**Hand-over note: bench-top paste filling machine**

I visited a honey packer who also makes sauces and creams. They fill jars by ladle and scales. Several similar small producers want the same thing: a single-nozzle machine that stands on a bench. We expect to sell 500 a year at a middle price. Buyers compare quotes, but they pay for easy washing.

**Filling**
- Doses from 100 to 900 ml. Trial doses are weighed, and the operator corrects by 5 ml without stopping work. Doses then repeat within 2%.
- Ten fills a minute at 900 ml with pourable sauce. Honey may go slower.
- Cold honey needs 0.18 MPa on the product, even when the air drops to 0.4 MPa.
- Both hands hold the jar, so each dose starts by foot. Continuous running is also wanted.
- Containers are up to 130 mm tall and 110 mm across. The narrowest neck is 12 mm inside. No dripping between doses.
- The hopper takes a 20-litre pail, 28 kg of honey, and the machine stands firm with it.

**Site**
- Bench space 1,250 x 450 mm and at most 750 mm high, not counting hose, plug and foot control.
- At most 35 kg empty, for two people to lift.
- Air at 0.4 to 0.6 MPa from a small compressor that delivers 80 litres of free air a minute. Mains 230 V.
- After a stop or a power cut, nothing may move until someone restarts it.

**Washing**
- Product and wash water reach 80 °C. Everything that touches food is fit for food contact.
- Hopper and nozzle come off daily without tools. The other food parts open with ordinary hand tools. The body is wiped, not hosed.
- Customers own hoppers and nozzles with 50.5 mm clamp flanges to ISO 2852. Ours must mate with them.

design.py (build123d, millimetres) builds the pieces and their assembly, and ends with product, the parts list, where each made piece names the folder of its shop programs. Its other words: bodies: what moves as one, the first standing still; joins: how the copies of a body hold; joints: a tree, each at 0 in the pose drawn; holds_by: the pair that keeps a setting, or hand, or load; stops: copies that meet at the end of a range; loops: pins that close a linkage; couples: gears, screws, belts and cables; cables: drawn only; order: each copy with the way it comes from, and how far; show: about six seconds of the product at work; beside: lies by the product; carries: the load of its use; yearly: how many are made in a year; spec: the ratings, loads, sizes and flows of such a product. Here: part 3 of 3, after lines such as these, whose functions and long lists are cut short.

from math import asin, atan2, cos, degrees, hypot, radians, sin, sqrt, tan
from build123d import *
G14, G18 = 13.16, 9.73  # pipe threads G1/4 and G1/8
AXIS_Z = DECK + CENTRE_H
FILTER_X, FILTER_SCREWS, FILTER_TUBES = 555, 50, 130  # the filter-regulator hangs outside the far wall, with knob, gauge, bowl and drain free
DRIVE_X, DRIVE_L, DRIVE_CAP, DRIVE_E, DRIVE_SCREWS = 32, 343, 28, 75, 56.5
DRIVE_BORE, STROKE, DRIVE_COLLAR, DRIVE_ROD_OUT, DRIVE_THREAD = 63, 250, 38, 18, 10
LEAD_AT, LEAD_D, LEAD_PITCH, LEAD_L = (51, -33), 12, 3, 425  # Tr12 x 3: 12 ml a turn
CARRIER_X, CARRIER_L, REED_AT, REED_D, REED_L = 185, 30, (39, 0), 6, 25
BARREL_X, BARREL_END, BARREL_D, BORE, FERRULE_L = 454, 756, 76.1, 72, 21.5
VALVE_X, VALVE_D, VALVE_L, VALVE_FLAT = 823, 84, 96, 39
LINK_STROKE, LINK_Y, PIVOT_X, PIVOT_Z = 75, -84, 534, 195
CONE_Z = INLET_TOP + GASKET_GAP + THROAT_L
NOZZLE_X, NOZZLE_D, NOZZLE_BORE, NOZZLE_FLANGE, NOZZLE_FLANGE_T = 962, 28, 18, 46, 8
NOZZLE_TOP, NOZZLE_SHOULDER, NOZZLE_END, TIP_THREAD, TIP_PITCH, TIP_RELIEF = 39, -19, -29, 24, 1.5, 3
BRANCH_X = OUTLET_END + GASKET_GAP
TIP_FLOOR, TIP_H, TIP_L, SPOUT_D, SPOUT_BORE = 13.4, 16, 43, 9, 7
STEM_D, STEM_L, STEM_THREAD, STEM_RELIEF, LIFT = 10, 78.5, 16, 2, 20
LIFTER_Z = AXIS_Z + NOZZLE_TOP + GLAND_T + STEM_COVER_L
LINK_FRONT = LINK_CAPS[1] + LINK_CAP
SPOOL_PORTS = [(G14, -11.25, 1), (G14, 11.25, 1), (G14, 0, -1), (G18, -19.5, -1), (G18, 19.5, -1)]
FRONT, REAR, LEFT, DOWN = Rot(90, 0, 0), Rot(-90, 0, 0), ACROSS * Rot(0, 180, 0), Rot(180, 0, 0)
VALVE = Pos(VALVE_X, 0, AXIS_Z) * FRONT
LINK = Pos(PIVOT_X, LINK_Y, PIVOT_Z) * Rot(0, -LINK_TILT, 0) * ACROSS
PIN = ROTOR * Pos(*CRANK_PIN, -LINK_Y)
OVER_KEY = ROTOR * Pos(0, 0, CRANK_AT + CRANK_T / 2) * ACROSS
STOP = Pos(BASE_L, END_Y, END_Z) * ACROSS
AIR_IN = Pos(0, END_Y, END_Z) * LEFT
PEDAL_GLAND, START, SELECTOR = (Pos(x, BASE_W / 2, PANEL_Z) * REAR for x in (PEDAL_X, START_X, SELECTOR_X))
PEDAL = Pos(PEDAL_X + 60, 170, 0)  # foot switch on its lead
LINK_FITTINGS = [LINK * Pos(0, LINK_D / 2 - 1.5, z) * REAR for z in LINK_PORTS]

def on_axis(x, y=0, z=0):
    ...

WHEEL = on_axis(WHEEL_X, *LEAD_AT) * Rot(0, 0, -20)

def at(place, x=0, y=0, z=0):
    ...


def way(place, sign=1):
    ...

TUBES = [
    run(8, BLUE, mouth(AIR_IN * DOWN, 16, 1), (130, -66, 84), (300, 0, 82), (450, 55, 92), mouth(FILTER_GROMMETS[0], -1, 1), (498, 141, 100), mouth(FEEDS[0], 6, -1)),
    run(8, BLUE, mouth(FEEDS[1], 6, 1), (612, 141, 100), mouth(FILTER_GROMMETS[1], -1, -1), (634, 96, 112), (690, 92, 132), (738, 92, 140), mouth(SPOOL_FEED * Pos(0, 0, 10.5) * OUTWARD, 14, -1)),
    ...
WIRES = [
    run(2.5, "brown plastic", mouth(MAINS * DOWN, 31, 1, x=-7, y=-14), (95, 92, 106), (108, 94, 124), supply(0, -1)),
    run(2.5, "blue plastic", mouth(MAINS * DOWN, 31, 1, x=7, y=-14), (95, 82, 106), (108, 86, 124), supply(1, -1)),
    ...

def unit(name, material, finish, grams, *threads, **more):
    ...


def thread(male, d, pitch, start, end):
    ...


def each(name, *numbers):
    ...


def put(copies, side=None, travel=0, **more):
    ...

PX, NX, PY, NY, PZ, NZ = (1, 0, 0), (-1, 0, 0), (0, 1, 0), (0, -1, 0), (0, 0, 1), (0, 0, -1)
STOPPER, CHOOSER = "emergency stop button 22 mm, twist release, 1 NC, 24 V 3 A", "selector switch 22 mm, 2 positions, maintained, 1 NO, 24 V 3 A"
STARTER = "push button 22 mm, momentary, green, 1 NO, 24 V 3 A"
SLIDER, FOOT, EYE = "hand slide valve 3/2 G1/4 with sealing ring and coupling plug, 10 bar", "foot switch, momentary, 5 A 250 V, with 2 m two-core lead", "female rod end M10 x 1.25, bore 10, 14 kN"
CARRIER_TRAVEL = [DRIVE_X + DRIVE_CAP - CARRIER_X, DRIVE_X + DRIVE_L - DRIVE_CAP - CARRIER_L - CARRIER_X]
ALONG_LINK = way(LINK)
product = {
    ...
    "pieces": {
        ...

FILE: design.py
        "Filter regulator": unit("air filter-regulator G1/4 with bracket and lockable knob, 0.5 to 8.5 bar", "aluminium", "aluminium", 260,
                                 *[thread(False, G14, 1.337, (s * 20, 28, 0), (s * 11, 28, 0)) for s in (-1, 1)], thread(False, G18, 0.907, (0, 48, 0), (0, 41, 0)),
                                 *[thread(False, 5, 0.8, (s * FILTER_SCREWS / 2, 0, 0), (s * FILTER_SCREWS / 2, 8, 0)) for s in (-1, 1)]),
        "Gauge": unit("pressure gauge 40 for a filter-regulator, rear stud G1/8, 0 to 10 bar", "stainless steel 304", "chrome", 60, thread(True, G18, 0.907, 0, -6)),
        "Solenoid valve": unit("pneumatic solenoid valve 5/3, G1/4, 24 V DC 3 W, two coils, spring-centred, exhaust middle, plugs with suppressors", "aluminium", "aluminium", 360,
                               *[thread(False, d, 1.337 if d == G14 else 0.907, (x, s * 17.5, 11), (x, s * 7.5, 11)) for d, x, s in SPOOL_PORTS]),

        "Handwheel": unit("handwheel 58 mm with handle, steel hub, bore 12, tapped M6", "bakelite", "black plastic", 80, thread(False, 6, 1, (0, 12, 30), (0, LEAD_D / 2, 30))),
        "Reed switch": unit("reed switch 6 x 25, normally open, 24 V 0.5 A, two wires", "pbt", "dark grey plastic", 4),
        "Dose switch": unit("reed switch 6 x 25, normally closed, 24 V 0.25 A, two wires", "pbt", "dark grey plastic", 4),
        "Switch clip": unit("sensor clip for a 63 mm profile cylinder", "pom", "light grey plastic", 6),
        "Stop button": unit(STOPPER, "brass", "chrome", 45, thread(True, 22, 1, 0, -14)), "Stop head": unit(STOPPER, "pa6", "#d42430 plastic", 9),
        "Start button": unit(STARTER, "brass", "chrome", 30, thread(True, 22, 1, 0, -14)), "Start head": unit(STARTER, "pa6", "#1e9e4a plastic", 3),
        "Selector": unit(CHOOSER, "brass", "chrome", 30, thread(True, 22, 1, 0, -14)), "Selector handle": unit(CHOOSER, "pa6", "black plastic", 5),
        "Panel nut": unit("panel nut M22 x 1", "brass", "nickel", 7, thread(False, 22, 1, 0, 4)),
        "Cable gland": unit("cable gland M12 x 1.5, cable 3 to 6.5", "pa6", "black plastic", 4, thread(True, 12, 1.5, 0, -8)),
        "Gland nut": unit("lock nut M12 x 1.5", "pa6", "black plastic", 1, thread(False, 12, 1.5, 0, 4)),
        "Pedal": unit(FOOT, "abs", "black plastic", 76), "Pedal tread": unit(FOOT, "abs", "grey plastic", 25),
        "Mains inlet": unit("IEC appliance inlet with switch and fuse, C14, 10 A 250 V, fuse T1 A, snap-in, 2 mm", "pa6", "black plastic", 28),
        "Power supply": unit("enclosed power supply 24 V 25 W, 1.1 A, 78 x 51 x 28", "aluminium", "aluminium", 170,
                             *[thread(False, 3, 0.5, (x, 0, 0), (x, 0, 2)) for x in (-27.5, 27.5)]),
        "Terminal strip": unit("terminal strip, 6 poles, 12 mm pitch, 450 V", "pa6", "white plastic", 30),
        "Relay": unit("flange-mounted relay, 2 changeover contacts 10 A, coil 24 V DC 0.9 W with diode", "pc", "clear", 40),
        "Lock washer": unit("toothed lock washer DIN 6798 M6", "stainless steel 304", "stainless steel", 0.3),
        "Earth terminal": unit("ring terminal M6, 2.5 mm2", "copper", "tin", 0.6),
    },
    "bodies": {
        "frame": [],
        "ram": ["Drive rod-1", "Rod nut-1", "Piston rod-1", "Piston-1", *each("Piston ring", 1, 2)],
        "rotor": ["Rotor-1", "Rotor ring-1", "Tail ring-1", "Bearing inner ring-1", "Tail bearing inner ring-1", "Key-1", "Crank-1", "Key screw-1", "Key screw nut-1",
                  "Crank screw-1", "Crank washer-1", "Washer M10-1", "Rod end ball-1", "Crank pin-1", "Crank pin nut-1"],
        "cylinder": ["Valve cylinder-1", *each("Small fitting", 1, 2), *each("Fitting collar", 1, 2)],
        "link": ["Valve cylinder rod-1", "Rod end nut-1", "Rod end-1"],
        "stem": ["Nozzle cylinder rod-1", "Stem-1", "Stem nut-1"],
        "wheel": ["Handwheel-1", "Lead screw-1", *each("Collar", 1, 2), *each("Collar screw", 1, 2, 3), "Wave washer-1"],
        "carrier": ["Carrier-1", "Dose switch-1", "Set screw-1"],
        "stop": ["Stop head-1"], "start": ["Start head-1"], "selector": ["Selector handle-1"], "sleeve": ["Slide valve sleeve-1"], "tread": ["Pedal tread-1"],
    },
    "joins": [
        *[[a + "-1", b + "-1", "weld"] for a, b in (  # TIG; in the food path purged, welded through, and ground smooth inside
            ("Inlet panel", "Base"), ("Stop panel", "Base"), ("Barrel ferrule", "Barrel"), ("Barrel head", "Valve body"), ("Inlet ferrule", "Valve body"),
            ("Outlet ferrule", "Valve body"), ("Branch", "Nozzle body"), ("Hopper ferrule", "Hopper cone"), ("Hopper drum", "Hopper cone"), ("Hopper rim", "Hopper drum"))],
        *[[c, "Base-1", "weld"] for c in each("Bench foot", 1, 2, 3, 4)],
        *[[c, "Rotor-1", "press"] for c in ("Bearing inner ring-1", "Tail bearing inner ring-1")],
        ["Lead bush-1", "Rear plate-1", "press"], ["Lead bush-2", "Front plate-1", "press"],
        ["Switch clip-1", "Drive barrel-1", "clamp"], ["Reed switch-1", "Switch clip-1", "clamp"], ["Mains inlet-1", "Inlet panel-1", "snap"],
        *[[c, "Barrel-1", "clamp"] for c in each("Saddle cap", 1, 2)],
        *[[c, f, "clamp"] for c, pair in (("Barrel clamp-1", ("Barrel ferrule-1", "Barrel head-1")), ("Clamp-1", ("Inlet ferrule-1", "Hopper ferrule-1")),
                                         ("Clamp-2", ("Outlet ferrule-1", "Branch-1"))) for f in pair],
    ],

    "joints": [
        {"name": "piston", "type": "slide", "on": "frame", "moves": "ram", "at": [DRIVE_X + DRIVE_L, 0, AXIS_Z], "axis": PX, "range": [0, STROKE]},
        # The valve rod's stroke, through the loop, limits the rotor to a quarter turn and the cylinder's swing to 3 degrees
        {"name": "rotor", "type": "hinge", "on": "frame", "moves": "rotor", "at": at(VALVE), "axis": NY},
        {"name": "swing", "type": "hinge", "on": "frame", "moves": "cylinder", "at": at(LINK), "axis": NY},
        {"name": "valve rod", "type": "slide", "on": "cylinder", "moves": "link", "at": at(LINK, z=LINK_FRONT), "axis": ALONG_LINK, "range": [-LINK_STROKE, 0]},
        {"name": "stem", "type": "slide", "on": "frame", "moves": "stem", "at": [NOZZLE_X, 0, LIFTER_Z], "axis": PZ, "range": [0, LIFT]},
        {"name": "handwheel", "type": "hinge", "on": "frame", "moves": "wheel", "at": at(on_axis(DRIVE_X, *LEAD_AT)), "axis": NX,
         "range": [v * 360 / LEAD_PITCH for v in CARRIER_TRAVEL], "holds_by": ["Wave washer-1", "Washer M12-1"]},
        {"name": "dose", "type": "slide", "on": "frame", "moves": "carrier", "at": at(on_axis(CARRIER_X, *LEAD_AT)), "axis": PX, "range": CARRIER_TRAVEL},
        {"name": "stop", "type": "slide", "on": "frame", "moves": "stop", "at": at(STOP), "axis": NX, "range": [0, 5], "holds_by": ["Stop head-1", "Stop button-1"]},
        {"name": "start", "type": "slide", "on": "frame", "moves": "start", "at": at(START), "axis": NY, "range": [0, 3]},
        {"name": "mode", "type": "hinge", "on": "frame", "moves": "selector", "at": at(SELECTOR), "axis": PY, "range": [0, 90], "holds_by": ["Selector handle-1", "Selector-1"]},
        {"name": "air", "type": "slide", "on": "frame", "moves": "sleeve", "at": at(AIR_IN, z=40), "axis": PX, "range": [0, 8], "holds_by": ["Slide valve sleeve-1", "Slide valve-1"]},
        {"name": "pedal", "type": "hinge", "on": "frame", "moves": "tread", "at": at(PEDAL, 25, 0, 18), "axis": PY, "range": [0, 5]},
    ],
    "loops": [{"between": ["link", "rotor"], "at": at(PIN), "axis": NY}],  # the rod end's ball can also tilt
    "couples": [{"follows": "dose", "drive": "handwheel", "ratio": LEAD_PITCH / 360, "between": ["Carrier-1", "Lead screw-1"]}],
    "stops": [{"joint": "dose", "at": CARRIER_TRAVEL[0], "between": ["Carrier-1", "Drive rear cap-1"]},
              {"joint": "dose", "at": CARRIER_TRAVEL[1], "between": ["Carrier-1", "Drive front cap-1"]}],
    "cables": TUBES + WIRES,
    "beside": ["Pedal-1", "Pedal tread-1"],
    "order": [
        put("Base"), put("Inlet panel", NX, 20), put("Stop panel", PX, 20),
        put(each("Bench foot", 1, 2), NY, 20), put(each("Bench foot", 3, 4), PY, 20),
        put(each("Grommet", 1, 2, 3, 4) + each("Large grommet", 1, 2), PZ, 15),
        put("Power supply", NZ, 160), put(each("Supply screw", 1, 2), PZ, 15),
        put("Bulkhead fitting", NX, 30), put("Bulkhead nut", PX, 25), put(["Slide valve", "Slide valve sleeve"], NX, 30), put("Mains inlet", NX, 45),
        put(["Stop button", "Stop head"], PX, 50), put("Panel nut-1", NX, 45),
        put(["Selector", "Selector handle"], PY, 50), put(["Start button", "Start head"], PY, 50), put(["Cable gland", "Grommet-6", "Grommet-7"], PY, 20),
        put(["Panel nut-2", "Panel nut-3", "Gland nut"], NY, 45),
        {"group": "filter", "steps": [put("Filter regulator"), put("Fitting-1", NX, 15), put("Fitting-2", PX, 15), put("Gauge", PY, 15)]},
        put("@filter", PY, 20), put(each("Filter screw", 1, 2), NY, 15),
        put("Terminal strip", PY, 20), put(each("Strip screw", 1, 2), PY, 25), put(each("Nut M4", 6, 7), NY, 15),
        {"group": "guard", "steps": [put("Guard"), put("Grommet-5", PX, 15)]},
        put("@guard", NZ, 160), put(each("Guard screw", 1, 2), NZ, 20), put("Guard screw-3", NX, 15), put(each("Nut M4", 3, 4), PZ, 10), put("Nut M4-5", PX, 10),
        put("Lock washer-1", PZ, 10), put("Earth screw", PZ, 20), put("Nut M6-3", NZ, 20), put("Earth terminal", NZ, 15),
        put("Lock washer-2", NZ, 15), put("Nut M6-4", NZ, 15),
        {"group": "spool", "steps": [put("Solenoid valve"), put("Supply elbow", PZ, 15), put(each("Silencer", 1, 2), PZ, 15), put(each("Triple elbow", 1, 2), NZ, 15)]},
        {"group": "spine", "steps": [put("Spine"), put("@spool", PY, 20), put(each("Solenoid screw", 1, 2), PY, 35), put(each("Nut M4", 1, 2), NY, 15),
                                     put(each("Relay", 1, 2), NY, 20), put(each("Relay screw", 1, 2, 3, 4), NY, 45), put(each("Nut M3", 1, 2, 3, 4), PY, 10)]},
        put("@spine", NZ, 160), put("Spine screw", PZ, 20), put("Nut M6-5", NZ, 15),
        {"group": "setter", "steps": [put("Carrier"), put("Dose switch", PX, 35), put("Set screw", PZ, 12), put("Lead screw", NX, 260),
                                      put("Collar-2", NX, 90), put("Collar screw-2", PZ, 10)]},
        {"group": "front", "steps": [put("Front plate"), put("Lead bush-2", PX, 20)]},
        {"group": "rear", "steps": [put("Rear plate"), put("Lead bush-1", PX, 20)]},
        {"group": "drive", "steps": [
            put(["Drive barrel", "Drive rear cap", "Drive front cap", "Drive rod"]),
            *[put([f"Throttle-{n}", f"Throttle body-{n}", f"Throttle collar-{n}"], PZ, 15) for n in (1, 2)],
            put("Switch clip", (0, -1, 1), 30), put("Reed switch-1", PX, 20), put("@front", PX, 25), put(each("Drive screw", 5, 6, 7, 8), PX, 30),
            put("@setter", path=[[-16, 0, 0], [0, 50, 0]]), put("@rear", NX, 75), put(each("Drive screw", 1, 2, 3, 4), NX, 30),
            put("Washer M12", NX, 60), put("Wave washer", NX, 60), put("Collar-1", NX, 60), put("Collar screw-1", PZ, 10),
            put("Handwheel", NX, 30), put("Collar screw-3", way(WHEEL * REAR), 10), put("Scale", PZ, 50), put(each("Scale screw", 1, 2), PY, 15)]},
        put("@drive", PZ, 30), put(each("Saddle", 1, 2), PZ, 20), put(each("Washer M6", *range(1, 9)), NZ, 10), put(each("Foot screw", *range(1, 9)), NZ, 25),
        {"group": "actuator", "steps": [put(["Valve cylinder", "Valve cylinder rod"]), put("Rod end nut", ALONG_LINK, 30), put(["Rod end", "Rod end ball"], ALONG_LINK, 25),
                                        *[put([f"Small fitting-{n}", f"Fitting collar-{n}"], way(LINK_FITTINGS[0]), 15) for n in (1, 2)],
                                        put("Bracket", NY, 50), put("Pivot screw", PY, 35), put("Pivot nut", NY, 15)]},
        {"group": "plunger", "steps": [put("Piston"), put("Piston ring-1", PX, 35), put("Piston ring-2", PX, 20)]},
        {"group": "piston", "steps": [put("Piston rod"), put("Rod nut", NX, 35), put("@plunger", PZ, 60)]},
        put("@piston", path=[[20, 0, 0], [0, 0, 100]]),
        {"group": "barrel", "steps": [put("Barrel"), put("Barrel ferrule", PX, 20)]},
        put("@barrel", path=[[60, 0, 0], [0, 0, 120]]), put(each("Saddle cap", 1, 2), PZ, 50), put(each("Cap screw", 1, 2, 3, 4), PZ, 60),
        put("Rod cover", PZ, 120), put(each("Rod cover screw", 1, 2), PZ, 15),
        {"group": "valve", "steps": [put("Valve body"), put("Barrel head", NX, 15), put("Inlet ferrule", PZ, 15), put("Outlet ferrule", PX, 15)]},
        put("Barrel gasket", PX, 15), put("@valve", PX, 30), put("Pedestal", PX, 70), put(each("Washer M6", 9, 10), NZ, 10), put(each("Pedestal screw", 1, 2), NZ, 40),
        put("Barrel clamp jaw", NY, 55), put("Barrel clamp", PY, 55),
        {"group": "plug", "steps": [put("Rotor"), put("Rotor ring", NY, 60), put("Tail ring", PY, 30), put(["Bearing inner ring", "Bearing outer ring"], NY, 50),
                                    put(["Tail bearing inner ring", "Tail bearing outer ring"], PY, 20)]},
        put("@plug", NY, 110), put("Valve cover", NY, 35), put("Tail cover", PY, 15), put(each("Cover screw", 1, 2, 3), NY, 25), put(each("Cover screw", 4, 5, 6), PY, 25),
        put("Key", NY, 15), put("Crank", NY, 15), put("Crank washer", NY, 10), put("Crank screw", NY, 25),
        {"group": "key screw", "steps": [put("Key screw"), put("Key screw nut", way(OVER_KEY, -1), 20)]}, put("@key screw", way(OVER_KEY), 15),
        put("@actuator", NY, 60), put(each("Bracket screw", 1, 2), NZ, 20), put(each("Nut M6", 1, 2), PZ, 10),
        put("Washer M10", PZ, 35), put("Crank pin", NY, 40), put("Crank pin nut", PY, 12),
        {"group": "nozzle", "steps": [
            put("Nozzle body"), put("Branch", NX, 15),
            {"group": "seal", "steps": [put("Gland"), put("Gland ring", NZ, 12), put("Stem ring", PZ, 12)]},
            put("@seal", PZ, 20), put("Stem cover", PZ, 10),
            {"group": "lifter", "steps": [put("Stem"), put("Stem nut", PZ, 20), put(["Nozzle cylinder", "Nozzle cylinder rod"], PZ, 20), put(each("Elbow", 1, 2), NY, 20)]},
            put("@lifter", PZ, 120), put(each("Nozzle screw", 1, 2), PZ, 110), put("Seat seal", NZ, 10), put("Nozzle tip", NZ, 20)]},
        put("Nozzle gasket", PX, 15), put("@nozzle", PX, 30), put("Clamp jaw-2", NY, 45), put("Clamp-2", PY, 45),
        {"group": "hopper", "steps": [put("Hopper cone"), put("Hopper ferrule", NZ, 15), put("Hopper drum", PZ, 15), put("Hopper rim", PZ, 15)]},
        put("Hopper gasket", PZ, 15), put("@hopper", PZ, 80), put("Clamp jaw-1", path=[[-27, 0, 0], [0, -90, 0]]), put("Clamp-1", path=[[27, 0, 0], [0, 90, 0]]),
        put(["Pedal", "Pedal tread"], PY, 30),
    ],
    "show": [
        {"move": {"valve rod": -LINK_STROKE, "stem": LIFT}, "seconds": 0.7}, {"move": {"piston": STROKE}, "seconds": 2},
        {"move": {"valve rod": 0, "stem": 0}, "seconds": 0.7}, {"move": {"piston": 0}, "seconds": 2},
    ],
    "carries": [{"on": ["Hopper cone-1"], "newtons": 300}],
    "spec": {
        "size": [1100, 400, None], "volts": 230, "watts": 20,
        "work": [{"drive": "valve rod", "by": "fluid", "out": "rotor", "travel": 90, "newtons": 3500, "rated": 165}],
        "loads": [{"in": "Barrel-1", "bar": 3.1}, {"joint": "piston", "newtons": 1247}],
        "flows": [
            {"of": "food paste", "bar": 1, "in": [VALVE_X, 0, CONE_Z - 5], "out": [BARREL_END - 20, 0, AXIS_Z], "open": {"valve rod": 0}, "shut": {"valve rod": -LINK_STROKE}, "bore": 19},
            {"of": "food paste", "bar": 3, "in": [BARREL_END - 20, 0, AXIS_Z], "out": [BRANCH_X + 20, 0, AXIS_Z], "open": {"valve rod": -LINK_STROKE}, "shut": {"valve rod": 0}, "bore": 16},
            {"of": "food paste", "bar": 3, "in": [BRANCH_X + 20, 0, AXIS_Z], "out": [NOZZLE_X, 0, AXIS_Z + NOZZLE_SHOULDER - TIP_FLOOR - 1], "open": {"stem": LIFT}, "shut": {"stem": 0}, "bore": 6}],
    },
}
